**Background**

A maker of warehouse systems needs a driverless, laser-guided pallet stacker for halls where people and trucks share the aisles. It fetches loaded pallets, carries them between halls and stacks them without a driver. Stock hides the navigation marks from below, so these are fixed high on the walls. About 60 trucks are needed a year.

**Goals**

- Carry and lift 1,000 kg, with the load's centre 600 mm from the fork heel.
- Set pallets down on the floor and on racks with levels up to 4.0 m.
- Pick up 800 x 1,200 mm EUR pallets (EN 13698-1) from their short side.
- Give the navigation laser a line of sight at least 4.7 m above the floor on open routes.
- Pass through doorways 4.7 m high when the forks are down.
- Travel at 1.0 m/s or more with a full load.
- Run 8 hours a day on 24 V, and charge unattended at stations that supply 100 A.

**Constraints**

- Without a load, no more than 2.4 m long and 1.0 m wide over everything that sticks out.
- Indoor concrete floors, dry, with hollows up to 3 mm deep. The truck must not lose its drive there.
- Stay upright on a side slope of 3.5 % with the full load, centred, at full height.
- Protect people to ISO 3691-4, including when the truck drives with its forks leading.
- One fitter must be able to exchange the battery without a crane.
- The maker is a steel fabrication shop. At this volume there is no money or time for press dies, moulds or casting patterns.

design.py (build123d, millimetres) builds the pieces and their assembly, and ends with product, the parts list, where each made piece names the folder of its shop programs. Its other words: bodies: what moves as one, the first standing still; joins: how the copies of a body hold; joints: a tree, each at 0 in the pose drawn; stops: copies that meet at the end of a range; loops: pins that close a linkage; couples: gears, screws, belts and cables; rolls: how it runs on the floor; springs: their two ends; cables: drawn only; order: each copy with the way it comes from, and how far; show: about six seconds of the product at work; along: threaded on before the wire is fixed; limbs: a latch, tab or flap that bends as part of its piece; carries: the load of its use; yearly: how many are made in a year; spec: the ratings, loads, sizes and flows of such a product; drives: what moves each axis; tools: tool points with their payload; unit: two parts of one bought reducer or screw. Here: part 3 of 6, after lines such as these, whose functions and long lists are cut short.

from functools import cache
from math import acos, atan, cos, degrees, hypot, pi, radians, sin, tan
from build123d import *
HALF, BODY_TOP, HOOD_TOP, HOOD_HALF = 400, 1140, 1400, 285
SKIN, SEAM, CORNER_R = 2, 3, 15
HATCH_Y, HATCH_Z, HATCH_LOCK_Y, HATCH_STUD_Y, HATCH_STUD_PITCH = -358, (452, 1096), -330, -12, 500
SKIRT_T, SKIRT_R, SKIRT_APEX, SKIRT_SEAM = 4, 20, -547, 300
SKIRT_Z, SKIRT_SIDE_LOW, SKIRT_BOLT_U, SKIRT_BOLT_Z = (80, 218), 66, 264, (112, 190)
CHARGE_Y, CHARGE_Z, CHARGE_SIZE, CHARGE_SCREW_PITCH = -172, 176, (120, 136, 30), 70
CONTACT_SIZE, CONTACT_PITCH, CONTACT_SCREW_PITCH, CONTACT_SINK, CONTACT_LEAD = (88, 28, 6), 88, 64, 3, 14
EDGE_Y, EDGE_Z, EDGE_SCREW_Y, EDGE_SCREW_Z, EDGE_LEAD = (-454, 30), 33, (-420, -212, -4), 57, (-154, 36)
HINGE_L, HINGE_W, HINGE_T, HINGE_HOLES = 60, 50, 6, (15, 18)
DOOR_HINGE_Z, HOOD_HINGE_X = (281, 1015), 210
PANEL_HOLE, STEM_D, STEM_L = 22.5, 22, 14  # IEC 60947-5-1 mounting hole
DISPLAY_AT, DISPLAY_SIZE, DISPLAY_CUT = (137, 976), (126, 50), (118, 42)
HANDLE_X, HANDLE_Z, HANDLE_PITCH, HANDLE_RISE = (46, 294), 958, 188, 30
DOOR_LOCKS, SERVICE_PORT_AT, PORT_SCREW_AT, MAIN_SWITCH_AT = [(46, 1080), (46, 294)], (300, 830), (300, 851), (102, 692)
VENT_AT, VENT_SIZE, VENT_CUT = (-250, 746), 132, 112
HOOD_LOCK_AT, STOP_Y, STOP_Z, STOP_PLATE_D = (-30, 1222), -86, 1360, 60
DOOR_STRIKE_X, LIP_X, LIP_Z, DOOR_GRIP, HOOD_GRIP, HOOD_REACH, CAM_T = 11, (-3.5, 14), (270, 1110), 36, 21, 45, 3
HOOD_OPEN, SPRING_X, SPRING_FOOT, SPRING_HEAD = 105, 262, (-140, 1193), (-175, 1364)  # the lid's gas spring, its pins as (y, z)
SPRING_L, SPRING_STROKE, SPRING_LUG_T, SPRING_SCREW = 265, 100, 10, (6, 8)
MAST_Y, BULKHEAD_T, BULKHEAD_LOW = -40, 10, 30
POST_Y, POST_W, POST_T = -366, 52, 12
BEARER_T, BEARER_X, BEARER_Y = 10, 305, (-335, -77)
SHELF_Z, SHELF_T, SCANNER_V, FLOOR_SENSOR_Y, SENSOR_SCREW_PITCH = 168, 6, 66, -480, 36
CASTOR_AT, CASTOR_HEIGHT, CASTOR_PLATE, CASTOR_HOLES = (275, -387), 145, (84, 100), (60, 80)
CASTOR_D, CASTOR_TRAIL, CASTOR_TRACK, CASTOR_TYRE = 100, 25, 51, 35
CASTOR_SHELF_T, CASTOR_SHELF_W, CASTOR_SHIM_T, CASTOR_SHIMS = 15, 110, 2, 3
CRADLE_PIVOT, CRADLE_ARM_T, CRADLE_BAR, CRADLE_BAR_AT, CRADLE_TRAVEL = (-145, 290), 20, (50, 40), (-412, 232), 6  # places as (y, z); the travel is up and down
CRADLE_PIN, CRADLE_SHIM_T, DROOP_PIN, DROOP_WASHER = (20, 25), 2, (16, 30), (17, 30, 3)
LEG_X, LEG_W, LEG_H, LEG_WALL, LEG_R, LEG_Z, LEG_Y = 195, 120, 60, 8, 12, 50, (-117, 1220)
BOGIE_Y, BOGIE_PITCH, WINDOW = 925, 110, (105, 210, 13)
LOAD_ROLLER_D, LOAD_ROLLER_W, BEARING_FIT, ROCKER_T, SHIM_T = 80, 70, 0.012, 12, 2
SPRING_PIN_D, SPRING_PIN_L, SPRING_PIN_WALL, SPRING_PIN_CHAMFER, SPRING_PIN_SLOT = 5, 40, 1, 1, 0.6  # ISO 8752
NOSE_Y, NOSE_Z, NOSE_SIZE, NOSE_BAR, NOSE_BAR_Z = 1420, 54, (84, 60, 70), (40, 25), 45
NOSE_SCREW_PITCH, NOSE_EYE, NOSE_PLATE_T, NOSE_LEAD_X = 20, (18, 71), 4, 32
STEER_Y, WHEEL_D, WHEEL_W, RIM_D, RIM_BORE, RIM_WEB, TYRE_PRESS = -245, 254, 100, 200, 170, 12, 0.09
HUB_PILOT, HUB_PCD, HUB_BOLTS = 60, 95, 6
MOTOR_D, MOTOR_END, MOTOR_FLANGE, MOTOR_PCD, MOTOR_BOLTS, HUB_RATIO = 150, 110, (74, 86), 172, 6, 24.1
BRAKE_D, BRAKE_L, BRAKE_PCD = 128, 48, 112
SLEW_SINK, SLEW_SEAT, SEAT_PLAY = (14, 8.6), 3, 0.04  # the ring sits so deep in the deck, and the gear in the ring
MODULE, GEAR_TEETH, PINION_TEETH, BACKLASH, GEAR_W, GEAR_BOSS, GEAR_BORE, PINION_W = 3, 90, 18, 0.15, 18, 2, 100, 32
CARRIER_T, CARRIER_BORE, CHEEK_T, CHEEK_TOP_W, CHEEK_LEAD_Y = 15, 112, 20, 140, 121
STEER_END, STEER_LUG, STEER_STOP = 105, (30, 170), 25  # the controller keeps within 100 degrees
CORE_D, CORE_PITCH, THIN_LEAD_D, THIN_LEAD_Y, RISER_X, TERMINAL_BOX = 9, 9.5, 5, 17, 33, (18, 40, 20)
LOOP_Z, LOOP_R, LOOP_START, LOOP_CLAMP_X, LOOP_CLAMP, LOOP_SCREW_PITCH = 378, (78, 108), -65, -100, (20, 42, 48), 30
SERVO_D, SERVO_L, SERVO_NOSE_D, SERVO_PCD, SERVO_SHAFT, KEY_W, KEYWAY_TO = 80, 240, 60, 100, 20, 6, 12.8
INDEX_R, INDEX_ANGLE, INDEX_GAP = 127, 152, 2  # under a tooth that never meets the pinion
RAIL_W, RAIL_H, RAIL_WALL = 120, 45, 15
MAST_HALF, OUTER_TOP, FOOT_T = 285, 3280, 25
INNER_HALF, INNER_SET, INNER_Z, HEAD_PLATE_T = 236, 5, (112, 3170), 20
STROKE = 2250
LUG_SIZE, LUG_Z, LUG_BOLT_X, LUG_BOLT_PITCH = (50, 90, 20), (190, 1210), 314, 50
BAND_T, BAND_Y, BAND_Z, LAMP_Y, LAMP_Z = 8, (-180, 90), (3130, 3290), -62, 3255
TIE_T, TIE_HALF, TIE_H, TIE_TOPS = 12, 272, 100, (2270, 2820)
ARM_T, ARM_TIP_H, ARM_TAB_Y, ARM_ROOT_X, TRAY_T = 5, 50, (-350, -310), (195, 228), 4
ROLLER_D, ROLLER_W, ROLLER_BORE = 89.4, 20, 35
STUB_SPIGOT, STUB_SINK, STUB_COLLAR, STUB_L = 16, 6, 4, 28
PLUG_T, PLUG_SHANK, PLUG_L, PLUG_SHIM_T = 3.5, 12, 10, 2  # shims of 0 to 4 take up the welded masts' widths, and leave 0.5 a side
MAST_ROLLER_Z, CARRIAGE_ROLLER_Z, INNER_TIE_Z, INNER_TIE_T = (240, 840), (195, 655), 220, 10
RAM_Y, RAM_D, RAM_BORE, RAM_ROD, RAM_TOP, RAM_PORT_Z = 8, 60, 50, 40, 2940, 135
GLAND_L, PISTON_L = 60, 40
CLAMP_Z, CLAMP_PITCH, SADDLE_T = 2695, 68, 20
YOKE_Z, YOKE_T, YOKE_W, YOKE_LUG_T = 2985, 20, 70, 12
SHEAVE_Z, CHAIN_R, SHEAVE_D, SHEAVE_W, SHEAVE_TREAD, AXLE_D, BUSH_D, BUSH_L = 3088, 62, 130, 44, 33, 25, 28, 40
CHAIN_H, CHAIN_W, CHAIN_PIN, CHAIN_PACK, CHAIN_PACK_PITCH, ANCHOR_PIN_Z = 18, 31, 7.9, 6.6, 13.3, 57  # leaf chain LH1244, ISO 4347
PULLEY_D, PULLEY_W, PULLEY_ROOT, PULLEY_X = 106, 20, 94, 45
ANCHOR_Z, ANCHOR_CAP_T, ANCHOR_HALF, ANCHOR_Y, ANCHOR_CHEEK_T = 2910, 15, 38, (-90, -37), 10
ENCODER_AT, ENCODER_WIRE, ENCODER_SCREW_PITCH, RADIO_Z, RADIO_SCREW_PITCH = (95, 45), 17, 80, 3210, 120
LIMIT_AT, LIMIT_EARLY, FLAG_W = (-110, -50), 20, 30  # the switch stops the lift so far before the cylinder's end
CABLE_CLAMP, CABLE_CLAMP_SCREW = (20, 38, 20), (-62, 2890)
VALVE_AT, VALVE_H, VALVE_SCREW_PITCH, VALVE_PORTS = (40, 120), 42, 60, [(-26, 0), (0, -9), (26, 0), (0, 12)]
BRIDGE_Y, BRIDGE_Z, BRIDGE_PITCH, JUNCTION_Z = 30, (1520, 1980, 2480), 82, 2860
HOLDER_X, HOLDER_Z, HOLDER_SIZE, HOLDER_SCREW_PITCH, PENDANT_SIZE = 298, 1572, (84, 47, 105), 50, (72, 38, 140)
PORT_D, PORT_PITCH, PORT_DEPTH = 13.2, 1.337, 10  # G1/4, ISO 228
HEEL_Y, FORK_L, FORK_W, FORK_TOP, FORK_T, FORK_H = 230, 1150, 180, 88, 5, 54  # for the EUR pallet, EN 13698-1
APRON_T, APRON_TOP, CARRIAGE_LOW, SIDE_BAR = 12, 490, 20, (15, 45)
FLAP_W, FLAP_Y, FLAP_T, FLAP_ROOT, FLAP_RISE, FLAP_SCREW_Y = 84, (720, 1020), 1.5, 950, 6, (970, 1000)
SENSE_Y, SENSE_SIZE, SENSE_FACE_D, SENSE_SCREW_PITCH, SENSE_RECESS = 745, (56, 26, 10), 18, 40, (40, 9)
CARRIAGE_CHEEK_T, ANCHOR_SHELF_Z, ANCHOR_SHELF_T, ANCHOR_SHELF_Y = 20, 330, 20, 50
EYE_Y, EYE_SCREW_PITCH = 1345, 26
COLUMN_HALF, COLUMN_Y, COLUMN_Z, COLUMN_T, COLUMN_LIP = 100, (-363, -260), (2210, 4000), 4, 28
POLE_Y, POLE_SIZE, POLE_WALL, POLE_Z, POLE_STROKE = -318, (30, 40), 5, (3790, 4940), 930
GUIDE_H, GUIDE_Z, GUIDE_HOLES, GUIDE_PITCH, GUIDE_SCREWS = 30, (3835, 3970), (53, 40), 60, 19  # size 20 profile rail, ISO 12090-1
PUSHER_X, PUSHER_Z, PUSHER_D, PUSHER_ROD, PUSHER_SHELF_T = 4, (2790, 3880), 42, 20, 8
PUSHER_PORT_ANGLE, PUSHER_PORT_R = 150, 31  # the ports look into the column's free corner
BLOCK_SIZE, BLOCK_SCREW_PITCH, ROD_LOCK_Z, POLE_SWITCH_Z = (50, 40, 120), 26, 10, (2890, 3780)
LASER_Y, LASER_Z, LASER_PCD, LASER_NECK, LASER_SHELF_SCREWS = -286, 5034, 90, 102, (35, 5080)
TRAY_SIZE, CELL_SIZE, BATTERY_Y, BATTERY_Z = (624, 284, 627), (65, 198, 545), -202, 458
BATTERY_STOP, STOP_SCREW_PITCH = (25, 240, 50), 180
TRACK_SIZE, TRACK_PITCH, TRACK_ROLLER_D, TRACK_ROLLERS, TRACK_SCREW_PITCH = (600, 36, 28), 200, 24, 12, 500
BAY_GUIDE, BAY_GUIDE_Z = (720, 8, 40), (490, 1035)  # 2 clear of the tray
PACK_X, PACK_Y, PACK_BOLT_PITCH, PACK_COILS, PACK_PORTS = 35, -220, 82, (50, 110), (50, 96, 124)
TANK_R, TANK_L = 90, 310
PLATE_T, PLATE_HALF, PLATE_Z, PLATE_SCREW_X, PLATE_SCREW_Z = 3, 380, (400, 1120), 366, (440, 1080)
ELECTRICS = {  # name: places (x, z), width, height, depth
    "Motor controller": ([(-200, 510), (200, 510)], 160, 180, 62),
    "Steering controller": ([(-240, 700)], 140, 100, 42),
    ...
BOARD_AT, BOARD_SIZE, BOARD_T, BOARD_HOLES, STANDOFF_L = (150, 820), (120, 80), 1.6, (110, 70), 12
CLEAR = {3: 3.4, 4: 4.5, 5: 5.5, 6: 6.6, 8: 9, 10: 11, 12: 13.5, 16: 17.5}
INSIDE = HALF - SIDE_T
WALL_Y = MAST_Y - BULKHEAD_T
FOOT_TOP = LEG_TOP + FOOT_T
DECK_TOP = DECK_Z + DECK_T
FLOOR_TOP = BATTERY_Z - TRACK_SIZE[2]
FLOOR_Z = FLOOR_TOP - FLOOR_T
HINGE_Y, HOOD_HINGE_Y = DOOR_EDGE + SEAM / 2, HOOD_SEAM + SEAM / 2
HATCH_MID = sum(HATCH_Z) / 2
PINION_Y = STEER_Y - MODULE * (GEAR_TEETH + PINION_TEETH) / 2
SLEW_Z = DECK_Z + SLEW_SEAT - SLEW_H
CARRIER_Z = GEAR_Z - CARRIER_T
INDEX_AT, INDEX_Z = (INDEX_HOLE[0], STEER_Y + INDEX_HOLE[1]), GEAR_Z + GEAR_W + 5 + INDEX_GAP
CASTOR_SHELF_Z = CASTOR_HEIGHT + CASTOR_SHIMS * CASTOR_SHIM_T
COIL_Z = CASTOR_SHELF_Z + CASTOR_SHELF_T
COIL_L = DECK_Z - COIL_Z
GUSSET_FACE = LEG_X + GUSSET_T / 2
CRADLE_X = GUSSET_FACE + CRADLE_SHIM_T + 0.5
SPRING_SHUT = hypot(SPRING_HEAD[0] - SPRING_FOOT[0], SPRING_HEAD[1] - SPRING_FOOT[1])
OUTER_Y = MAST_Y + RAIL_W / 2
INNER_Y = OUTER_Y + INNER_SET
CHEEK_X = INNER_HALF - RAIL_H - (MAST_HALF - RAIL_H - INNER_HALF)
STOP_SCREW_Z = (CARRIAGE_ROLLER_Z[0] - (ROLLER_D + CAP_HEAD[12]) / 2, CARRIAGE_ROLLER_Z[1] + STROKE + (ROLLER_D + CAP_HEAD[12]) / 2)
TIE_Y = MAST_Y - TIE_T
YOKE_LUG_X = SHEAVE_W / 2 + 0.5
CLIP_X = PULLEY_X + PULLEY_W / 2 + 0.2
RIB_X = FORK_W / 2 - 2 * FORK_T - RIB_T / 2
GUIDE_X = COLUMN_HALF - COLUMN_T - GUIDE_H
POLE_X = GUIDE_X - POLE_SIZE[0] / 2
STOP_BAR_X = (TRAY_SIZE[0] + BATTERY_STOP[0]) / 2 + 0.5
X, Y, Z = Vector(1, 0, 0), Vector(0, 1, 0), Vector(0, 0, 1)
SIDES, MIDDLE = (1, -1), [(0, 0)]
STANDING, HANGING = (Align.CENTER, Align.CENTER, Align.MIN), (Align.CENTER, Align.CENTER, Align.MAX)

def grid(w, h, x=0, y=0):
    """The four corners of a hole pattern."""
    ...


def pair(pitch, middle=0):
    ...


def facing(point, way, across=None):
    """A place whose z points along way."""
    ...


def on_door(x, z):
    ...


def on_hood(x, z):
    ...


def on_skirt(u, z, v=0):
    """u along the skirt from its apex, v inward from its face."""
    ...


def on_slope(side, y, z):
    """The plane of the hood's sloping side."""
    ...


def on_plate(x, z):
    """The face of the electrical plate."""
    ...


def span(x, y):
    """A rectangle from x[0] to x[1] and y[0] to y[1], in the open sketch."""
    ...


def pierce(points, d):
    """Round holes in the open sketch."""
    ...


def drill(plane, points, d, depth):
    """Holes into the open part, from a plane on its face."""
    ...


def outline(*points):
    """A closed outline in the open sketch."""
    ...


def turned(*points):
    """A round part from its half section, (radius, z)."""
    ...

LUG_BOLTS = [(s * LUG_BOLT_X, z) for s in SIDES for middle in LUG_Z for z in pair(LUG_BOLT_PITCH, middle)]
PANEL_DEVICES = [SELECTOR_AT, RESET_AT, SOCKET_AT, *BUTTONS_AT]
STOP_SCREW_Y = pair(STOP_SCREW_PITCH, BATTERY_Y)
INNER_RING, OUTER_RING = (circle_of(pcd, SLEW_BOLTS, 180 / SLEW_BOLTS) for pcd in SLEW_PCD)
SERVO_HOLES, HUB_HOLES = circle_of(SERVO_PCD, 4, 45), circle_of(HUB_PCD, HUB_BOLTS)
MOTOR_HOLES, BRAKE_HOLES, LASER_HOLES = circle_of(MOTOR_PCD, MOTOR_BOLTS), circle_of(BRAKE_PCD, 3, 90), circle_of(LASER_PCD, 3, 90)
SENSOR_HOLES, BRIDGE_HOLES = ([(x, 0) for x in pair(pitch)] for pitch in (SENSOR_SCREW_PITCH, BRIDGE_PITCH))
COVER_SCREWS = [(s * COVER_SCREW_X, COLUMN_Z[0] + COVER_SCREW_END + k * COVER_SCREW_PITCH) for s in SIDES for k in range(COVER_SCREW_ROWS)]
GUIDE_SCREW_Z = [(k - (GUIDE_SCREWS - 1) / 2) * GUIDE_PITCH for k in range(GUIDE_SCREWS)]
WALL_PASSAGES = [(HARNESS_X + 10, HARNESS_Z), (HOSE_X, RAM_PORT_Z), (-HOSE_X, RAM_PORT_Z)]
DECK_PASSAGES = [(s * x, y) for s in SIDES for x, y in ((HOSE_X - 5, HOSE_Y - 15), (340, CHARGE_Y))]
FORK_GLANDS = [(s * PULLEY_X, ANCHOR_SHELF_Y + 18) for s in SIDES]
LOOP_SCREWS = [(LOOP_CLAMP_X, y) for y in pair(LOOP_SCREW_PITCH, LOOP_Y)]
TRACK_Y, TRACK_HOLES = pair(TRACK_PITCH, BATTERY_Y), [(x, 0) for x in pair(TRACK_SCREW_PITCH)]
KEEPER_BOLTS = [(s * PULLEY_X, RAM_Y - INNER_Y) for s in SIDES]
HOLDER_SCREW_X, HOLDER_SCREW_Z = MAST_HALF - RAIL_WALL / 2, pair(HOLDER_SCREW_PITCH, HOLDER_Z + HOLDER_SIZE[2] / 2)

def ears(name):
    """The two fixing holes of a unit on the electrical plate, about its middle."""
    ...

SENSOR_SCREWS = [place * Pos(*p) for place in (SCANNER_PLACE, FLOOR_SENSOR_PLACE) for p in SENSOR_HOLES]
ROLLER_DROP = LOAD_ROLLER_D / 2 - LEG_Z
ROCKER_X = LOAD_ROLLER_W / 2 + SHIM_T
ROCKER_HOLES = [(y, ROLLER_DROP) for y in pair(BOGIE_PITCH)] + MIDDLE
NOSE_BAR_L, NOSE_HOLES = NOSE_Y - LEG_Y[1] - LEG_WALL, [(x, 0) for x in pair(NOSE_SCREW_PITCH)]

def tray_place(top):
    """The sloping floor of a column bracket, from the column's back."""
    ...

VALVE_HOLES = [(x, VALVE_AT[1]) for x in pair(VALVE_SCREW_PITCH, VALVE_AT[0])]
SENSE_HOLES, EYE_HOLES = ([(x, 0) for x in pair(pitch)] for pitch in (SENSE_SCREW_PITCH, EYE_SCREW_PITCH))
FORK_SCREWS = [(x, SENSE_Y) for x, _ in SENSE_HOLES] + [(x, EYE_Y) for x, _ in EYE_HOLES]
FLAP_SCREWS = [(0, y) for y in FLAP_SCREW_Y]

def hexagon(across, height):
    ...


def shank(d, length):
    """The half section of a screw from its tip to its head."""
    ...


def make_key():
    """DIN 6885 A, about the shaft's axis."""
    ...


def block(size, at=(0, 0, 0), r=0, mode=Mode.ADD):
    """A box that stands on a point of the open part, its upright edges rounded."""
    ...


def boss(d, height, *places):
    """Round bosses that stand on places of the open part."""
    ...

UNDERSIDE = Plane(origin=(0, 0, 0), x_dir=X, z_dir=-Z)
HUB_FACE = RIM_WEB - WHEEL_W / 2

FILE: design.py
@cache
def make_traction_stator():
    """Origin in the wheel's middle."""
    r, (near, far) = MOTOR_D / 2, MOTOR_FLANGE
    with BuildPart() as part:
        add(turned((10.05, 5), (r, 5), (r, near), (r + 20, near), (r + 20, far), (r, far), (r, MOTOR_END - 2), (r - 2, MOTOR_END), (10.05, MOTOR_END), (10.05, 96), (45.5, 96), (45.5, 18), (10.05, 18)))
        block((TERMINAL_BOX[1], TERMINAL_BOX[2] + 5, -TERMINAL_BOX[0]), (0, r + (TERMINAL_BOX[2] - 5) / 2, near), 2)
        drill(Plane.XY.offset(far), MOTOR_HOLES, 8, far - near)
        drill(Plane.XY.offset(MOTOR_END), BRAKE_HOLES, 6, 12)
    return part.part


@cache
def make_traction_rotor():
    """With the sun wheel at one end, and brake and encoder at the other."""
    end = MOTOR_END + BRAKE_L + 8
    return turned((0, -18), (12, -18), (12, 0), (10, 0), (10, 18.1), (16, 18.1), (16, 22), (45, 22), (45, 92), (16, 92), (16, 95.9), (10, 95.9), (10, end), (0, end))


@cache
def make_hub_ring():
    return turned((56, HUB_FACE + 12), (MOTOR_D / 2, HUB_FACE + 12), (MOTOR_D / 2, 5), (60, 5), (60, -20), (56, -20))


@cache
def make_hub_carrier():
    with BuildPart() as part:
        pilot, flange = HUB_PILOT / 2 - 0.02, HUB_FACE + 11.9
        add(turned((0, HUB_FACE - 9), (pilot - 1, HUB_FACE - 9), (pilot, HUB_FACE - 8), (pilot, HUB_FACE), (62, HUB_FACE), (62, flange), (55.95, flange), (55.95, -19.9), (59.9, -19.9), (59.9, 2), (12.3, 2), (12.3, -19), (0, -19)))
        drill(UNDERSIDE.offset(-HUB_FACE), HUB_HOLES, 10, 17)
    return part.part


@cache
def make_brake_body():
    with BuildPart() as part:
        add(turned((17.5, 9.1), (BRAKE_D / 2, 9.1), (BRAKE_D / 2, BRAKE_L - 1), (BRAKE_D / 2 - 1, BRAKE_L), (10.5, BRAKE_L), (10.5, 22), (17.5, 22)))
        boss(10, 10, *BRAKE_HOLES)
        drill(Plane.XY.offset(BRAKE_L), BRAKE_HOLES, 6.4, BRAKE_L)
    return part.part


@cache
def make_brake_disc():
    return turned((10, 0.1), (50, 0.1), (50, 9), (17, 9), (17, 20), (10, 20))


@cache
def make_motor_encoder():
    return turned((10.1, 0), (22, 0), (22, 11), (20, 13), (0, 13), (0, 9), (10.1, 9))


@cache
def make_drive_tyre():
    with BuildPart() as part:
        Cylinder(WHEEL_D / 2, WHEEL_W)
        fillet(part.edges().filter_by(GeomType.CIRCLE), 8)
        Hole(RIM_D / 2)
    return part.part


SERVO_REACH = DECK_TOP - SLEW_Z


@cache
def make_steering_motor():
    """Its nose carries the output bearings down to the pinion."""
    r, nose, end = (SERVO_D - SEAT_PLAY) / 2, SERVO_NOSE_D / 2, 2 - SERVO_REACH
    with BuildPart() as part:
        add(turned((0, end), (nose, end), (nose, -10), (r - 1, -10), (r, -9), (r, 104), (r - 3, 104), (r - 3, 110), (r, 110), (r, SERVO_L - 36), (r - 6, SERVO_L - 36), (r - 6, SERVO_L), (0, SERVO_L)))
        block((88, 88, 8), r=6)
        block((36, 20, 30), (0, -r - 6, SERVO_L - 80), 3)
        drill(Plane.XY.offset(8), SERVO_HOLES, CLEAR[6], 8)
        add(turned((0, end), (12.55, end), (12.55, 19.9), (16.1, 19.9), (16.1, 30.1), (0, 30.1)), mode=Mode.SUBTRACT)
    return part.part


@cache
def make_steering_shaft():
    end, seat = 0.5 - SERVO_REACH - PINION_W, SERVO_SHAFT / 2 - 0.01
    with BuildPart() as part:
        add(turned((0, end), (seat - 0.5, end), (seat, end + 0.5), (seat, -SERVO_REACH), (12.5, -SERVO_REACH), (12.5, 20), (16, 20), (16, 30), (0, 30)))
        add(Pos(0, 0, -SERVO_REACH - PINION_W / 2) * make_key(), mode=Mode.SUBTRACT)
        drill(UNDERSIDE.offset(-end), [(0, 0)], 6, 16)
    return part.part


@cache
def make_mast_roller():
    with BuildPart() as part:
        Cylinder(ROLLER_D / 2, ROLLER_W, align=STANDING)
        fillet(part.edges().filter_by(GeomType.CIRCLE), 2)
        Hole(ROLLER_BORE / 2)
    return part.part


# ---------------------------------------------------------------- bought: lift and pole

RAM_L, PUSHER_L = RAM_TOP - FOOT_TOP, PUSHER_Z[1] - PUSHER_Z[0]
RAM_FLOOR, PUSHER_FLOOR = RAM_L - GLAND_L - STROKE - PISTON_L, PUSHER_L - GLAND_L - POLE_STROKE - PISTON_L


def barrel(d, bore, rod, length, floor, screw):
    """A cylinder's tube with its gland; origin under its foot."""
    r, top = d / 2, length - GLAND_L
    with BuildPart() as part:
        add(turned((0, 0), (r, 0), (r, top), (r + 2, top), (r + 2, length - 2), (r, length), (rod / 2 + 0.05, length), (rod / 2 + 0.05, top), (bore / 2, top), (bore / 2, floor), (bore / 2 - 3, floor), (bore / 2 - 3, 40), (0, 40)))
        drill(UNDERSIDE, [(0, 0)], screw, 24)
    return part.part


@cache
def make_lift_barrel():
    with BuildPart() as part:
        add(barrel(RAM_D, RAM_BORE, RAM_ROD, RAM_L, RAM_FLOOR, 12))
        boss(26, 30, facing((4 - RAM_D / 2, 0, RAM_PORT_Z - FOOT_TOP), -X))  # hose-burst valve, G3/8
    return part.part


@cache
def make_lift_rod():
    """Origin at its top."""
    low, piston = FOOT_TOP + RAM_FLOOR - YOKE_Z, RAM_BORE / 2 - 0.05
    with BuildPart() as part:
        add(turned((0, low), (piston, low), (piston, low + PISTON_L), (RAM_ROD / 2, low + PISTON_L), (RAM_ROD / 2, -1), (RAM_ROD / 2 - 1, 0), (0, 0)))
        drill(Plane.XY, [(0, 0)], 12, 26)
    return part.part


PUSHER_PORTS = [Rot(0, 0, PUSHER_PORT_ANGLE) * facing((PUSHER_PORT_R, 0, z), X, Z) for z in (45, PUSHER_L - GLAND_L - 15)]


@cache
def make_pole_barrel():
    with BuildPart() as part:
        add(barrel(PUSHER_D, 32, PUSHER_ROD, PUSHER_L, PUSHER_FLOOR, 10))
        for port in PUSHER_PORTS:
            boss(20, PORT_DEPTH + 4, port * Rot(180, 0, 0))
            drill(Plane(port), MIDDLE, PORT_D, PORT_DEPTH)
    return part.part


@cache
def make_pole_rod():
    """Origin at the shoulder of its thread."""
    high = PUSHER_Z[1] - GLAND_L - (POLE_Z[1] - BLOCK_SIZE[2])
    return turned((0, high - PISTON_L), (15.95, high - PISTON_L), (15.95, high), (PUSHER_ROD / 2, high), (PUSHER_ROD / 2, 0), (6, 0), (6, 17), (5, 18), (0, 18))


@cache
def make_u_bolt():
    r, leg = CLAMP_PITCH / 2, RAM_Y - TIE_Y + 12
    with BuildPart() as part:
        with BuildLine():
            Line((r, -leg), (r, 0))
            ThreePointArc((r, 0), (0, r), (-r, 0))
            Line((-r, 0), (-r, -leg))
        with BuildSketch(Plane.XZ.offset(leg)):
            with Locations((r, 0)):
                Circle(4)
        sweep()
    return part.part


ANCHOR_TOP = ANCHOR_PIN_Z + CHAIN_H / 2


@cache
def make_chain_anchor():
    """Its slots take the two packs of plates of the chain's end link; origin on the face of the plate that it passes through."""
    with BuildPart() as part:
        add(turned(*shank(16, 45)[:3], (8, 24), (0, 24)))
        block((CHAIN_W, 20, ANCHOR_TOP - 24), (0, 0, 24), 3)
        for x in pair(CHAIN_PACK_PITCH):
            block((CHAIN_PACK + 0.4, 20, CHAIN_H + 4), (x, 0, ANCHOR_TOP - CHAIN_H - 4), mode=Mode.SUBTRACT)
        boss(CHAIN_PIN, CHAIN_W + 6, facing((-CHAIN_W / 2 - 3, 0, ANCHOR_PIN_Z), X))
    return part.part


def guide_section(play):
    w, waist, h = 10 + play, 7.3 + play, 17.5
    half = [(w, -play), (w, 8), (waist, 10), (waist, 12), (w, 14), (w, h + play)]
    with BuildSketch(Plane.YZ) as section:
        outline(*half, *[(-y, z) for y, z in half[::-1]])
    return section.sketch


@cache
def make_guide_rail():
    with BuildPart() as part:
        extrude(guide_section(0), amount=(POLE_Z[1] - POLE_Z[0]) / 2, both=True)
        with Locations(*[(x, 0, 17.5) for x in GUIDE_SCREW_Z]):
            CounterBoreHole(3, 4.75, 8.5)
    return part.part


@cache
def make_guide_carriage():
    with BuildPart() as part:
        block((77.5, 42, 24), (0, 0, 4.6))
        block((50.5, 63, 10), (0, 0, GUIDE_H - 10))
        extrude(guide_section(0.05), amount=40, both=True, mode=Mode.SUBTRACT)
        drill(Plane.XY.offset(GUIDE_H), grid(*GUIDE_HOLES[::-1]), 6, 10)
    return part.part


PACK_AXIS = 92


@cache
def make_pack_manifold():
    """With the gear pump, and the coils of the lowering and lift valves"""
    with BuildPart() as part:
        block((80, 130, 156), r=4)
        boss(36, 56, *[facing((0, -65, z), -Y) for z in PACK_COILS])
        boss(22, 20, *[facing((0, 65, z), Y) for z in PACK_PORTS])  # to the lift cylinder, to the valve block, and back from it
        boss(60, 90, facing((-40, 0, PACK_AXIS), -X))
        drill(UNDERSIDE, [(0, y) for y in pair(PACK_BOLT_PITCH)], 10, 18)
    return part.part


@cache
def make_pack_motor():
    with BuildPart() as part:
        add(turned((0, 0), (62, 0), (62, 12), (57, 12), (57, 180), (50, 196), (0, 196)))
        boss(12, 16, *[facing((x, 50, 160), Y) for x in pair(40)])
    return part.part


@cache
def make_pack_tank():
    with BuildPart() as part:
        r, end = TANK_R, TANK_L
        add(turned((50, 0), (62, 0), (r, 20), (r, end - 13), (r - 13, end), (0, end), (0, end - 3), (r - 14, end - 3), (r - 3, end - 14), (r - 3, 21), (60, 3), (50, 3)))
        boss(44, 26, facing((0, r - 5, 170), Y))  # filler and breather
    return part.part


@cache
def make_valve_block():
    with BuildPart() as part:
        block((84, 60, -VALVE_H), r=3)
        boss(34, 52, facing((-42, 0, -22), -X))
        drill(UNDERSIDE.offset(VALVE_H), [(x, -y) for x, y in VALVE_PORTS], PORT_D, PORT_DEPTH)
        drill(Plane.XY, [(x, 0) for x in pair(VALVE_SCREW_PITCH)], 6, 16)
    return part.part


# ---------------------------------------------------------------- bought: sensors

@cache
def make_laser_base():
    with BuildPart() as part:
        add(turned((0, 0), (58, 0), (62, 88), (73, 88), (73, 96), (60, LASER_NECK), (15.05, LASER_NECK), (15.05, 79.9), (20.1, 79.9), (20.1, 69.9), (0, 69.9)))
        drill(UNDERSIDE, [(x, -y) for x, y in LASER_HOLES], 5, 12)
    return part.part


@cache
def make_laser_head():
    with BuildPart() as part:
        add(turned((0, 70), (20, 70), (20, 79.8), (15, 79.8), (15, LASER_NECK + 1), (53, LASER_NECK + 1), (47, 158), (36, 170), (0, 174)))
        drill(Plane.XZ.offset(53), [(0, 140)], 40, 14)
    return part.part


@cache
def make_safety_scanner():
    with BuildPart() as part:
        block((102, 104, -108), r=10)
        drill(Plane.XY, SENSOR_HOLES, 6, 14)
    return part.part


@cache
def make_scanner_optics():
    return turned((0, -108), (40, -108), (47, -146), (47, -152), (0, -152))


@cache
def make_floor_sensor():
    with BuildPart() as part:
        add(turned((0, 0), (28, 0), (28, -96), (36, -96), (36, -108), (33, -111), (0, -111)))
        drill(Plane.XY, SENSOR_HOLES, 6, 14)
    return part.part


@cache
def make_proximity_switch():
    """Origin on its sensing face."""
    return turned((0, 0), (6, 0), (6, 50), (4, 50), (4, 60), (0, 60))


@cache
def make_switch_nut():
    with BuildPart() as part:
        add(hexagon(17, 4))
        Hole(6)
    return part.part


@cache
def make_height_encoder():
    with BuildPart() as part:
        block((ENCODER_SCREW_PITCH + 16, 50, 5), r=4)
        block((58, 56, 78), r=6)
        boss(12, 90, (0, ENCODER_WIRE))
        drill(Plane.XY.offset(5), [(x, 0) for x in pair(ENCODER_SCREW_PITCH)], CLEAR[6], 5)
    return part.part


@cache
def make_radio():
    with BuildPart() as part:
        block((RADIO_SCREW_PITCH + 16, 50, 4), r=4)
        block((100, 70, 32), r=5)
        boss(10, 60, *[facing((x, -35, 18), -Y) for x in pair(60)])
        drill(Plane.XY.offset(4), [(x, 0) for x in pair(RADIO_SCREW_PITCH)], CLEAR[6], 4)
    return part.part


@cache
def make_pallet_switch():
    """Senses the flap when this lies flat; origin on the fork's top face"""
    with BuildPart() as part:
        block(SENSE_SIZE, (0, 0, -FORK_T - SENSE_SIZE[2]), 4)
        boss(SENSE_FACE_D, FORK_T - 0.5, (0, 0, -FORK_T))
        drill(Plane.XY.offset(-FORK_T), SENSE_HOLES, 5, SENSE_SIZE[2])
    return part.part


@cache
def make_photocell():
    with BuildPart() as part:
        block((38, 22, -16), (0, 0, -FORK_T), 3)
        boss(10, 3, facing((0, 11, -13), Y))
        drill(Plane.XY.offset(-FORK_T), EYE_HOLES, 5, 10)
    return part.part

@cache
def make_edge_rail():
    """Origin on the side plate's face, at the rail's middle."""
    with BuildPart() as part:
        with BuildSketch(Plane.XZ):
            outline((0, -11), (10, -11), (10, 13), (3, 13), (3, SKIRT_SIDE_LOW - EDGE_Z - 0.5), (0, SKIRT_SIDE_LOW - EDGE_Z - 0.5))
        extrude(amount=(EDGE_Y[1] - EDGE_Y[0]) / 2, both=True)
        drill(Plane.YZ.offset(3), [(y - sum(EDGE_Y) / 2, EDGE_SCREW_Z - EDGE_Z) for y in EDGE_SCREW_Y], CLEAR[5], 3)
    return part.part


@cache
def make_safety_edge():
    with BuildPart() as part:
        with BuildSketch(Plane.XZ):
            span((10, 20), pair(20))
            with Locations((21, 0)):
                Circle(11)
            pierce([(21, 0)], 12)
        extrude(amount=(EDGE_Y[1] - EDGE_Y[0]) / 2, both=True)
        boss(20, 4, *[facing((21, s * (EDGE_Y[1] - EDGE_Y[0]) / 2, 0), s * Y) for s in SIDES])  # end caps
    return part.part


# ---------------------------------------------------------------- bought: fittings of doors and hood

def hinge_leaf(side):
    """The hinge's axis runs along x."""
    with BuildPart() as part:
        block((HINGE_L, HINGE_W / 2 - HINGE_T - 0.5, HINGE_T), (0, side * (HINGE_W / 2 + HINGE_T + 0.5) / 2, 0), 2)
        for x, length in [(x, HINGE_L / 3 - 2) for x in pair(2 * HINGE_L / 3 - 2)] if side > 0 else [(0, HINGE_L / 3 - 0.4)]:
            boss(2 * HINGE_T - 0.4, length, facing((x - length / 2, 0, HINGE_T), X))
            block((length, HINGE_T + 2, HINGE_T - 1), (x, side * (HINGE_T / 2 + 1), 1))
        if side > 0:
            boss(5, HINGE_L / 2, facing((-HINGE_L / 4, 0, HINGE_T), X))
        else:
            drill(Plane.YZ.offset(HINGE_L / 2), [(0, HINGE_T)], 5.1, HINGE_L)
        drill(Plane.XY.offset(HINGE_T), [(x, side * HINGE_HOLES[0]) for x in pair(2 * HINGE_HOLES[1])], CLEAR[5], HINGE_T)
    return part.part


@cache
def make_fixed_leaf():
    return hinge_leaf(1)


@cache
def make_door_leaf():
    return hinge_leaf(-1)


def spring_eye(z, way):
    """A gas spring's flat eye in the open part; its pin runs along x, its neck toward way."""
    with BuildPart() as eye:
        with BuildSketch(Plane.YZ):
            with Locations((0, z)):
                Circle(6)
            span(pair(9.6), (z, z + 16 * way))
            pierce([(0, z)], SPRING_SCREW[0] + 0.1)
        extrude(amount=3, both=True)
    add(eye.part)


@cache
def make_spring_tube():
    """Origin on its eye"""
    end = 46 + SPRING_STROKE
    with BuildPart() as part:
        add(turned((0, 16), (7.5, 16), (7.5, end), (3.05, end), (3.05, end - 14), (6, end - 14), (6, 24), (0, 24)))
        spring_eye(0, 1)
    return part.part


@cache
def make_spring_rod():
    piston = 24 + SPRING_STROKE - (SPRING_L - SPRING_SHUT)
    with BuildPart() as part:
        add(turned((0, piston), (5.95, piston), (5.95, piston + 8), (3, piston + 8), (3, SPRING_SHUT - 16), (0, SPRING_SHUT - 16)))
        spring_eye(SPRING_SHUT, -1)
    return part.part


def panel_device(*front):
    """A device for a 22 mm hole, from the half section of what stands in front of the panel."""
    return turned((0, -STEM_L), (STEM_D / 2, -STEM_L), (STEM_D / 2, 0), *front)


@cache
def make_push_button():
    return panel_device((15, 0), (15, 8), (13, 10), (11.5, 10), (11.5, 8.5), (0, 9))


@cache
def make_selector():
    with BuildPart() as part:
        add(panel_device((15, 0), (15, 8), (12, 12), (0, 12)))
        block((7, 26, 14), (0, 0, 12), 3)
    return part.part


@cache
def make_panel_socket():
    with BuildPart() as part:
        add(panel_device((14, 0), (14, 4), (10, 4), (10, 12), (8, 12), (8, 3), (0, 3)))
    return part.part


@cache
def make_pendant_plug():
    return turned((0, 4), (8, 4), (8, 12), (12, 12), (12, 28), (9, 30), (9, 48), (5, 62), (0, 62))


@cache
def make_port_cap():
    return turned((0, 4), (8, 4), (8, 12), (13, 12), (13, 16), (11, 18), (0, 18))


@cache
def make_stop_collar():
    return panel_device((STOP_PLATE_D / 2, 0), (STOP_PLATE_D / 2, 1), (21, 1), (21, 3), (15, 5), (15, 14), (0, 14))


@cache
def make_stop_head():
    with BuildPart() as part:
        boss(20, 8, (0, 0, 14))
        boss(36, 16, (0, 0, 22))
        fillet(part.edges().group_by(Axis.Z)[-1], 7)
    return part.part


@cache
def make_contact_block():
    """The fixing ring and contacts behind the panel; origin on the panel's back."""
    with BuildPart() as part:
        Cylinder(14.5, 12, align=HANGING)
        block((30, 30, -22), (0, 0, -12), 2)
        drill(Plane.XY, [(0, 0)], STEM_D, STEM_L)
    return part.part


@cache
def make_lock():
    return turned((6.05, -STEM_L), (STEM_D / 2, -STEM_L), (STEM_D / 2, 0), (14, 0), (14, 2), (11, 5), (8.1, 5), (8.1, 1), (6.05, 1))


CAM_SEAT = STEM_L + 1


@cache
def make_lock_spindle():
    with BuildPart() as part:
        add(turned((0, -CAM_SEAT), (8, -CAM_SEAT), (8, -STEM_L - 0.1), (6, -STEM_L - 0.1), (6, 1.1), (8, 1.1), (8, 5), (0, 5)))
        block((7, 7, 0.2 - CAM_T), (0, 0, -CAM_SEAT))
        block((2.5, 12, 3), (0, 0, 2), mode=Mode.SUBTRACT)
        drill(UNDERSIDE.offset(CAM_SEAT + CAM_T), MIDDLE, 5, 12)
    return part.part


@cache
def make_lock_cam(grip, reach):
    """A cranked tongue that points to -x; origin on the panel's face."""
    with BuildPart() as part:
        with BuildSketch(Plane.XZ):
            span((-19, 10), (-CAM_SEAT, -CAM_SEAT - CAM_T))
            span((-19, CAM_T - 19), (-min(grip, CAM_SEAT), -max(grip, CAM_SEAT) - CAM_T))
            span((-reach, CAM_T - 19), (-grip, -grip - CAM_T))
        extrude(amount=9, both=True)
        block((7.1, 7.1, -CAM_T), (0, 0, -CAM_SEAT), mode=Mode.SUBTRACT)
    return part.part


@cache
def make_switch_plate():
    with BuildPart() as part:
        add(panel_device((15, 0), (15, 5), (0, 5)))
        block((88, 88, 5), r=4)
        add(turned((0, -6.1), (7.1, -6.1), (7.1, -1.9), (5.05, -1.9), (5.05, 5), (0, 5)), mode=Mode.SUBTRACT)
    return part.part


@cache
def make_switch_knob():
    with BuildPart() as part:
        add(turned((0, -6), (7, -6), (7, -2), (5, -2), (5, 5.1), (41, 5.1), (41, 18), (37, 22), (0, 22)))
        block((84, 14, 22), (-4, 0, 22), 6)
    return part.part


@cache
def make_switch_body():
    with BuildPart() as part:
        Cylinder(20, 12, align=HANGING)
        block((70, 70, -44), (0, 0, -12), 5)
        boss(12, 12, *[facing((x, -35, -36), -Y) for x in pair(40)])
        drill(Plane.XY, [(0, 0)], STEM_D, STEM_L)
    return part.part


def snap_frame(w, h, depth, panel):
    """What passes through a cut-out of the open part, with two barbs behind the panel."""
    block((w - 0.4, h - 0.4, -depth))
    with BuildPart() as barbs:
        with BuildSketch(Plane.XZ):
            for s in SIDES:
                outline((s * (w / 2 - 1), -panel - 0.05), (s * (w / 2 + 0.5), -panel - 0.05), (s * (w / 2 - 1), -panel - 6))
        extrude(amount=h / 6, both=True)
    add(barbs.part)
    block((w - 4.4, h - 4.4, -depth), mode=Mode.SUBTRACT)


@cache
def make_display_frame():
    with BuildPart() as part:
        block((*DISPLAY_SIZE, 3), r=2)
        snap_frame(*DISPLAY_CUT, 20, 2 * SKIN)
        block((DISPLAY_CUT[0] - 6, DISPLAY_CUT[1] - 6, 3), mode=Mode.SUBTRACT)
    return part.part


@cache
def make_display():
    with BuildPart() as part:
        block((DISPLAY_CUT[0] - 6, DISPLAY_CUT[1] - 6, -24), (0, 0, 2))
    return part.part


@cache
def make_grille():
    with BuildPart() as part:
        block((VENT_SIZE, VENT_SIZE, 5), r=3)
        snap_frame(VENT_CUT, VENT_CUT, 18, SKIN)
        with BuildSketch():
            with GridLocations(0, 9.5, 1, 11):
                Rectangle(VENT_CUT - 10, 4)
        extrude(amount=5, mode=Mode.SUBTRACT)
    return part.part


@cache
def make_fan():
    with BuildPart() as part:
        block((VENT_CUT - 4.4, VENT_CUT - 4.4, -25), (0, 0, -12))
        with BuildSketch(Plane.XY.offset(-12)):
            Circle(48)
            Circle(18, mode=Mode.SUBTRACT)
            with PolarLocations(32, 7):
                Rectangle(44, 12, rotation=25, mode=Mode.SUBTRACT)
        extrude(amount=-25, mode=Mode.SUBTRACT)
    return part.part


@cache
def make_handle():
    half = HANDLE_PITCH / 2
    with BuildPart() as part:
        with BuildLine(Plane.YZ):
            FilletPolyline((-half, 0), (-half, HANDLE_RISE), (half, HANDLE_RISE), (half, 0), radius=12)
        with BuildSketch():
            with Locations((0, -half)):
                Circle(5)
        sweep()
        drill(UNDERSIDE, [(0, y) for y in pair(HANDLE_PITCH)], 5, 12)
    return part.part


@cache
def make_lamp_base():
    return turned((0, -STEM_L - 6), (STEM_D / 2, -STEM_L - 6), (STEM_D / 2, 0), (27, 0), (27, 14), (0, 14))


@cache
def make_lamp_lens():
    with BuildPart() as part:
        boss(54, 34, (0, 0, 14))
        fillet(part.edges().group_by(Axis.Z)[-1], 16)
    return part.part


PENDANT_KEYS = [(x, 26 * row) for x, rows in ((-17, range(-1, 2)), (17, range(-2, 3))) for row in rows]


@cache
def make_pendant():
    """Origin under its middle."""
    with BuildPart() as part:
        block(PENDANT_SIZE, r=5)
        with BuildSketch(Plane.XZ):  # a loop to hang it by
            with Locations((0, PENDANT_SIZE[2])):
                SlotOverall(90, 40, rotation=90)
                SlotOverall(76, 26, rotation=90, mode=Mode.SUBTRACT)
        extrude(amount=3.5, both=True)
        boss(13, 26, facing((0, -6, 0), -Z))
    return part.part


@cache
def make_pendant_key():
    return turned((0, 0), (9, 0), (9, 3), (7, 5), (0, 5))


# ---------------------------------------------------------------- bought: battery and electrics

TRAY_WALL, CELL_POLE = 4, 70
BRANCH_FUSE_X, BRANCH_FUSE_L = {"steering": -32, "charge": 0, "control": 32}, 44


@cache
def make_battery_tray():
    w, d, h = TRAY_SIZE
    with BuildPart() as part:
        block(TRAY_SIZE, r=6)
        block((w - 2 * TRAY_WALL, d - 2 * TRAY_WALL, h), (0, 0, TRAY_WALL), 2, Mode.SUBTRACT)
        drill(Plane.YZ.offset(w / 2), [(y, h - 32) for y in pair(140)], 40, w)
    return part.part


@cache
def make_roller_track():
    length, w, h = TRACK_SIZE
    with BuildPart() as part:
        block((length, w, h - 6))
        block((length, w - 4, h), (0, 0, 2), mode=Mode.SUBTRACT)
        for k in range(TRACK_ROLLERS):
            axle = facing(((k + 0.5) * length / TRACK_ROLLERS - length / 2, -w / 2, h - TRACK_ROLLER_D / 2), Y)
            boss(8, w, axle)
            boss(TRACK_ROLLER_D, w - 6, axle * Pos(0, 0, 3))
        drill(Plane.XY.offset(2), TRACK_HOLES, CLEAR[6], 2)
    return part.part


@cache
def make_cell():
    with BuildPart() as part:
        block(CELL_SIZE, r=3)
        boss(26, 20, *[(0, y, CELL_SIZE[2]) for y in pair(2 * CELL_POLE)])
        boss(38, 14, (0, 0, CELL_SIZE[2]))
    return part.part


def housing(name, spare):
    """A unit's base with its two ears, and its case, in the open part; spare is left for terminals in front."""
    _, w, h, d = ELECTRICS[name]
    block((w, h, 4), r=3)
    block((w - 4, h - 34, d - spare), r=5)
    drill(Plane.XY.offset(4), ears(name), CLEAR[5], 4)
    return w, h, d - spare


@cache
def make_motor_controller():
    with BuildPart() as part:
        w, h, d = housing("Motor controller", 12)
        boss(16, 12, *[(x, 45, d) for x in range(-56, 57, 28)])
        block((60, 26, 12), (0, -45, d), 3)
    return part.part


@cache
def make_steering_controller():
    with BuildPart() as part:
        w, h, d = housing("Steering controller", 8)
        boss(12, 8, *[(x, 16, d) for x in range(-48, 49, 24)])
        block((50, 16, 8), (0, -16, d), 2)
    return part.part


@cache
def make_contactor():
    with BuildPart() as part:
        w, h, d = housing("Contactor", 14)
        boss(13, 14, *[(x, 8, d) for x in pair(32)])
    return part.part


@cache
def make_main_fuse():
    with BuildPart() as part:
        w, h, d = housing("Main fuse", 14)
        boss(14, 14, *[(0, y, d) for y in pair(60)])
        block((22, 36, 9), (0, 0, d), 2)
    return part.part


@cache
def make_branch_fuses():
    with BuildPart() as part:
        w, h, d = housing("Branch fuses", 10)
        boss(12, 10, *[(x, y, d) for x in BRANCH_FUSE_X.values() for y in pair(BRANCH_FUSE_L)])
    return part.part


@cache
def make_battery_socket():
    with BuildPart() as part:
        w, h, d = housing("Battery socket", 8)
        boss(16, 8, *[(x, y, d) for x, y in grid(40, 50)])
    return part.part


@cache
def make_converter():
    with BuildPart() as part:
        w, h, d = housing("Converter", 10)
        for x in range(-48, 49, 12):
            block((3, h - 40, 10), (x, 0, d))
    return part.part


@cache
def make_safety_controller():
    with BuildPart() as part:
        w, h, d = housing("Safety controller", 10)
        for x, y in grid(56, 52):
            block((48, 14, 10), (x, y, d))
    return part.part


@cache
def make_vehicle_computer():
    with BuildPart() as part:
        w, h, d = housing("Vehicle computer", 10)
        boss(16, 10, *[(x, -24, d) for x in range(-75, 76, 30)])
        block((90, 24, 10), (0, 20, d), 3)
    return part.part


@cache
def make_horn():
    with BuildPart() as part:
        w, h, d = housing("Horn", 14)
        add(turned((0, d), (14, d), (21, d + 14), (18, d + 14), (0, d + 3)))
    return part.part


# ---------------------------------------------------------------- where the copies stand

def both(x, y=0, z=0):
    return [Pos(s * x, y, z) for s in SIDES]


def outward(x, points):
    """Places on both flanks that face outward, from points (y, z)."""
    return [facing((s * x, y, z), s * X) for s in SIDES for y, z in points]


def on(place, points, z=0, flip=False):
    """Places at points of a place's XY plane, z above it."""
    return [place * Location((*p, z), (180 * flip, 0, 0)) for p in points]


def each(bases, points, z=0, flip=False):
    return [p for base in bases for p in on(base, points, z, flip)]


STEERING = Pos(0, STEER_Y)
WHEEL = facing((0, STEER_Y, WHEEL_D / 2), X)
SERVO = Location((0, PINION_Y, DECK_TOP), (0, 0, 0))
PINION = Location((0, PINION_Y, SLEW_Z - PINION_W), (0, 0, 90))
BOGIES = both(LEG_X, BOGIE_Y, LEG_Z)
ROLLERS = [b * facing((0, y, ROLLER_DROP), X) for b in BOGIES for y in pair(BOGIE_PITCH)]
BEARINGS = [r * Pos(0, 0, z) for r in ROLLERS for z in (-LOAD_ROLLER_W / 2, LOAD_ROLLER_W / 2 - 14)]
NOSE_BARS = [facing((s * LEG_X, NOSE_Y, NOSE_BAR_Z), Y, -X) for s in SIDES]
NOSES = each(NOSE_BARS, [(0, NOSE_Z - NOSE_BAR_Z)])
CASTORS = both(*CASTOR_AT, CASTOR_HEIGHT)
COILS = both(*CASTOR_AT, COIL_Z)
CRADLE_PINS = outward(GUSSET_FACE, [CRADLE_PIVOT])
STUBS = outward(INNER_HALF, [(OUTER_Y, z) for z in MAST_ROLLER_Z]) + outward(CHEEK_X, [(INNER_Y, z) for z in CARRIAGE_ROLLER_Z])
SHEAVE = facing((0, RAM_Y, SHEAVE_Z), X)
ANCHORS = [Pos(0, RAM_Y - CHAIN_R, ANCHOR_Z + ANCHOR_CAP_T), Pos(0, RAM_Y + CHAIN_R, ANCHOR_SHELF_Z + ANCHOR_SHELF_T)]
FORKS = both(LEG_X, 0, FORK_TOP)
POLE_TOP = Pos(0, 0, POLE_Z[1])
LASER = Pos(0, LASER_Y, LASER_Z)
GUIDE = facing((GUIDE_X, POLE_Y, sum(POLE_Z) / 2), X, Z)
VALVE = tray_place(TIE_TOPS[0]) * Pos(*VALVE_AT)
RADIO = facing((0, BAND_Y[0] + BAND_T, RADIO_Z), Y)
*BRIDGES, JUNCTION = (facing((-MAST_HALF, BRIDGE_Y, z), -X) for z in (*BRIDGE_Z, JUNCTION_Z))
PENDANT = Pos(HOLDER_X, MAST_Y - 6 - PENDANT_SIZE[1] / 2, HOLDER_Z)
PACK = Pos(PACK_X, PACK_Y, BODY_TOP)
BATTERY = Pos(0, BATTERY_Y, BATTERY_Z)
TRACKS = [Pos(0, y, FLOOR_TOP) for y in TRACK_Y]
PUSHER_FOOT = Pos(PUSHER_X, POLE_Y, PUSHER_Z[0])
HEAD_PLATE = Pos(0, INNER_Y, INNER_Z[1])
CHARGE = facing((HALF + SKIRT_T, CHARGE_Y, CHARGE_Z), X)
CONTACTS = on(CHARGE, [(0, y) for y in pair(CONTACT_PITCH)], CHARGE_SIZE[2] - CONTACT_SINK)
EDGES = [Location((s * HALF, sum(EDGE_Y) / 2, EDGE_Z), (0, 0, 90 - 90 * s)) for s in SIDES]
HATCHES = [Location((s * HALF, 0, HATCH_MID), (0, 90 - 90 * s, 0)) for s in SIDES]
HINGES = [facing((s * HALF, HINGE_Y, z), s * X, -s * Z) for s in SIDES for z in DOOR_HINGE_Z] + both(HOOD_HINGE_X, HOOD_HINGE_Y, HOOD_TOP)
LEAF_HOLES = [[(x, s * HINGE_HOLES[0]) for x in pair(2 * HINGE_HOLES[1])] for s in SIDES]
DEVICES = [on_door(*at).offset(SKIN).location for at in PANEL_DEVICES]
STOPS = [on_slope(s, STOP_Y, STOP_Z).location for s in SIDES]
LAMPS = outward(MAST_HALF + BAND_T, [(LAMP_Y, LAMP_Z)])
LOCKS = [on_door(*at).location for at in DOOR_LOCKS] + [on_hood(*HOOD_LOCK_AT).location]
LOCKS += [facing((s * (HALF + SKIN), HATCH_LOCK_Y, HATCH_MID), s * X) for s in SIDES]
SPRING_PINS = [Pos(SPRING_X, *at) for at in (SPRING_HEAD, SPRING_FOOT)]
GAS_SPRING = facing(SPRING_PINS[0].position, SPRING_PINS[1].position - SPRING_PINS[0].position)
CABLE_CLAMPS = outward(ANCHOR_HALF - 3, [CABLE_CLAMP_SCREW])
SHELF_SCREWS = [facing((s * LASER_SHELF_SCREWS[0], COLUMN_Y[0] - SKIN, LASER_SHELF_SCREWS[1]), -Y) for s in SIDES]
HANDLES = [on_door(x, HANDLE_Z).location for x in HANDLE_X]
MAIN_SWITCH, SERVICE_PORT, BOARD = on_door(*MAIN_SWITCH_AT).location, on_door(*SERVICE_PORT_AT).location, on_plate(*BOARD_AT).location
SKIRT_BOLTS = [on_skirt(s * SKIRT_BOLT_U, z).location for s in SIDES for z in SKIRT_BOLT_Z]
CELLS = [BATTERY * Location(((k - 4) * (CELL_SIZE[0] + 1), 34, TRAY_WALL), (0, 0, 180 * (k % 2))) for k in range(9)]
CELLS += [BATTERY * Location(((1 - k) * (CELL_SIZE[1] + 1), -100, TRAY_WALL), (0, 0, -90)) for k in range(3)]

places = {
    "Side plate": [Pos(INSIDE), Pos(-HALF)],
    "Leg": [Location((s * LEG_X, 0, LEG_Z), (0, 90 - 90 * s, 0)) for s in SIDES],
    "Wheel box": both(LEG_X, 0, LEG_Z),
    "Gusset": both(LEG_X),
    "Post": [Location((s * PLATE_SCREW_X, POST_Y + POST_T / 2, 0), (0, 0, 90 - 90 * s)) for s in SIDES],
    "Bearer": [Location((0, 0, FLOOR_Z - BEARER_T / 2), (0, 90 - 90 * s, 0)) for s in SIDES],
    "Steering stop": [STEERING * Rot(0, 0, s * STEER_END) * Pos(-s * (STEER_LUG[0] + STEER_STOP) / 2, STEER_LUG[1] - STEER_STOP / 2, CARRIER_Z) for s in SIDES],
    "Battery guide": [Location((0, WALL_Y, z), (0, 0, 180)) for z in BAY_GUIDE_Z] + [Pos(0, POST_Y + POST_T, BAY_GUIDE_Z[1])],
    "Battery stop": both(STOP_BAR_X, BATTERY_Y, FLOOR_TOP),
    "Roller track": TRACKS,
    "Track screw": each(TRACKS, TRACK_HOLES, 2),
    "Floor screw": [Pos(s * STOP_BAR_X, y, FLOOR_TOP + BATTERY_STOP[2]) for s in SIDES for y in STOP_SCREW_Y],
    "Cradle arm": both(CRADLE_X + CRADLE_ARM_T / 2),
    "Cradle bush": outward(CRADLE_X, [CRADLE_PIVOT]),
    "Cradle shim": CRADLE_PINS,
    "Cradle screw": CRADLE_PINS,
    "Spring guide": COILS,
    "Castor spring": COILS,
    "Droop screw": each(COILS, MIDDLE, COIL_L - CRADLE_TRAVEL),
    "Droop washer": each(COILS, MIDDLE, COIL_L - CRADLE_TRAVEL + DROOP_PIN[1] - DROOP_WASHER[2]),
    "Castor shelf": [Location((s * CASTOR_AT[0], CASTOR_AT[1], CASTOR_SHELF_Z), (0, 0, 90 - 90 * s)) for s in SIDES],
    "Castor shim": [c * Pos(0, 0, k * CASTOR_SHIM_T) for c in CASTORS for k in range(CASTOR_SHIMS)],
    "Castor plate": CASTORS,
    "Castor fork": CASTORS,
    "Castor wheel": [c * facing((s * CASTOR_TRACK / 2, CASTOR_TRAIL, CASTOR_D / 2 - CASTOR_HEIGHT), s * X) for c in CASTORS for s in SIDES],
    "Castor screw": each(COILS, grid(*CASTOR_HOLES)),
    "Skirt washer": SKIRT_BOLTS,
    "Skirt bolt": each(SKIRT_BOLTS, MIDDLE, 2.5),
    "Sensor screw": each(SENSOR_SCREWS, MIDDLE, SHELF_T),
    "Rocker": [b * p for b in BOGIES for p in both(ROCKER_X + ROCKER_T / 2)],
    "Roller pin": ROLLERS,
    "Load roller": ROLLERS,
    "Bearing inner ring": BEARINGS,
    "Bearing outer ring": BEARINGS,
    "Roller shim": [r * Pos(0, 0, z) for r in ROLLERS for z in (-ROCKER_X, LOAD_ROLLER_W / 2)],
    "Pivot pin": [b * facing((0, 0, 0), X) for b in BOGIES],
    "Pivot bush": [b * facing((s * LEG_W / 2, 0, 0), -s * X) for b in BOGIES for s in SIDES],
    "Cross pin": [b * Pos(s * (ROCKER_X + ROCKER_T / 2), y, z + SPRING_PIN_L / 2) for b in BOGIES for y, z in ROCKER_HOLES for s in SIDES],
    "Leg cap": [facing((s * LEG_X, LEG_Y[1], LEG_Z), Y, s * X) for s in SIDES],
    "Nose bar": NOSE_BARS,
    "Nose plate": NOSES,
    "Leg nose": NOSES,
    "Nose screw": each(NOSE_BARS, NOSE_HOLES, NOSE_PLATE_T),
    "Slewing screw": on(STEERING, OUTER_RING, SLEW_Z + SLEW_SINK[1], True),
    "Gear screw": on(STEERING, INNER_RING, CARRIER_Z, True),
    "Motor screw": on(WHEEL, MOTOR_HOLES, MOTOR_FLANGE[1] + CHEEK_T),
    "Brake screw": on(WHEEL, BRAKE_HOLES, MOTOR_END + BRAKE_L),
    "Wheel bolt": on(WHEEL, HUB_HOLES, -WHEEL_W / 2, True),
    "Steering motor screw": on(SERVO, SERVO_HOLES, 8),
    "Loop screw": on(Pos(), LOOP_SCREWS, DECK_TOP + LOOP_CLAMP[2]),
    "Proximity switch": [Pos(*INDEX_AT, INDEX_Z), facing((LIMIT_AT[0], MAST_Y + INNER_SET - INDEX_GAP, TIE_TOPS[1] + LIMIT_AT[1]), -Y)]
    + [facing((POLE_X, POLE_Y + POLE_SIZE[1] / 2 + 2, z), Y) for z in POLE_SWITCH_Z],
    "Switch nut": [Pos(*INDEX_AT, DECK_TOP), facing((LIMIT_AT[0], TIE_Y, TIE_TOPS[1] + LIMIT_AT[1]), -Y)] + [facing((POLE_X, COLUMN_Y[1], z), Y) for z in POLE_SWITCH_Z],
    "Mast lug": [Location((s * MAST_HALF, MAST_Y + LUG_SIZE[2] / 2, z), (0, 0, 90 - 90 * s)) for s in SIDES for z in LUG_Z],
    "Mast bolt": [facing((x, WALL_Y, z), -Y) for x, z in LUG_BOLTS],
    "Anchor cheek": both(ANCHOR_HALF - 3 - ANCHOR_CHEEK_T / 2, 0, TIE_TOPS[1]),
    "Right arm": [Pos(0, 0, z) for z in TIE_TOPS],
    "Left arm": [Pos(0, 0, z) for z in TIE_TOPS],
    "Bracket floor": [tray_place(z) for z in TIE_TOPS],
    "Cover screw": [facing((x, COLUMN_Y[0] - SKIN, z), -Y) for x, z in COVER_SCREWS],
    "Clamp nut": [facing((x, TIE_Y, CLAMP_Z), -Y) for x in pair(CLAMP_PITCH)],
    "Chain anchor": ANCHORS,
    "Anchor nut": [a * p for a, t in zip(ANCHORS, (ANCHOR_CAP_T, ANCHOR_SHELF_T)) for p in (Pos(), Location((0, 0, -t), (180, 0, 0)))],
    "Encoder screw": on(Pos(*ENCODER_AT, FOOT_TOP), [(x, 0) for x in pair(ENCODER_SCREW_PITCH)], 5),
    "Radio screw": on(RADIO, [(x, 0) for x in pair(RADIO_SCREW_PITCH)], 4),
    "Valve screw": on(tray_place(TIE_TOPS[0]), VALVE_HOLES, TRAY_T),
    "Hose fitting": on(VALVE, VALVE_PORTS, -VALVE_H, True),
    "Banjo fitting": [PUSHER_FOOT * port for port in PUSHER_PORTS],
    "Hose bridge": BRIDGES,
    "Bridge screw": each([*BRIDGES, JUNCTION], BRIDGE_HOLES, 4),
    "Holder screw": [facing((HOLDER_SCREW_X, MAST_Y - SKIN, z), -Y) for z in HOLDER_SCREW_Z],
    "Pendant key": [PENDANT * facing((x, -PENDANT_SIZE[1] / 2, PENDANT_SIZE[2] / 2 + z), -Y) for x, z in PENDANT_KEYS],
    "Lamp base": LAMPS,
    "Lamp lens": LAMPS,
    "Lamp nut": each(LAMPS, MIDDLE, -BAND_T, True),
    "Stub axle": STUBS,
    "Mast roller": each(STUBS, MIDDLE, STUB_COLLAR),
    "Roller circlip": each(STUBS, MIDDLE, STUB_COLLAR + ROLLER_W + 0.05),
    "Thrust shim": each(STUBS, MIDDLE, STUB_L),
    "Thrust plug": each(STUBS, MIDDLE, STUB_L + PLUG_SHIM_T),
    "Cable clamp": CABLE_CLAMPS,
    "Cable clamp screw": each(CABLE_CLAMPS, MIDDLE, CABLE_CLAMP[0]),
    "Fork gland": on(Pos(), FORK_GLANDS, ANCHOR_SHELF_Z + ANCHOR_SHELF_T),
    "Wall grommet": [facing((x, WALL_Y, z), -Y) for x, z in WALL_PASSAGES],
    "Deck grommet": on(Pos(), DECK_PASSAGES, DECK_TOP),
    "Spring screw": [p * facing((SPRING_SCREW[1] / 2, 0, 0), -X) for p in SPRING_PINS],
    "Stop screw": [facing((s * (INNER_HALF - RAIL_WALL), INNER_Y, z), -s * X) for z in STOP_SCREW_Z for s in SIDES],
    "Yoke lug": both(YOKE_LUG_X + YOKE_LUG_T / 2, RAM_Y, SHEAVE_Z),
    "Axle set screw": [facing((s * (YOKE_LUG_X + YOKE_LUG_T / 2), RAM_Y - (AXLE_D - 0.05) / 2 - 20, SHEAVE_Z), -Y) for s in SIDES],
    "Cable pulley": outward(PULLEY_X, [(RAM_Y, SHEAVE_Z)]),
    "Keeper bolt": on(HEAD_PLATE, KEEPER_BOLTS, HEAD_PLATE_T),
    "Axle circlip": outward(CLIP_X + 0.05, [(RAM_Y, SHEAVE_Z)]),
    "Side bar": both(MAST_HALF + SIDE_BAR[0] / 2, HEEL_Y),
    "Carriage cheek": both(CHEEK_X - CARRIAGE_CHEEK_T / 2),
    "Fork": FORKS,
    "Fork rib": [leg * p for leg in both(LEG_X) for p in both(RIB_X)],
    "Pallet flap": FORKS,
    "Flap screw": each(FORKS, FLAP_SCREWS, FLAP_T),
    "Pallet switch": each(FORKS, [(0, SENSE_Y)]),
    "Photocell": each(FORKS, [(0, EYE_Y)]),
    "Fork screw": each(FORKS, FORK_SCREWS, -0.1),
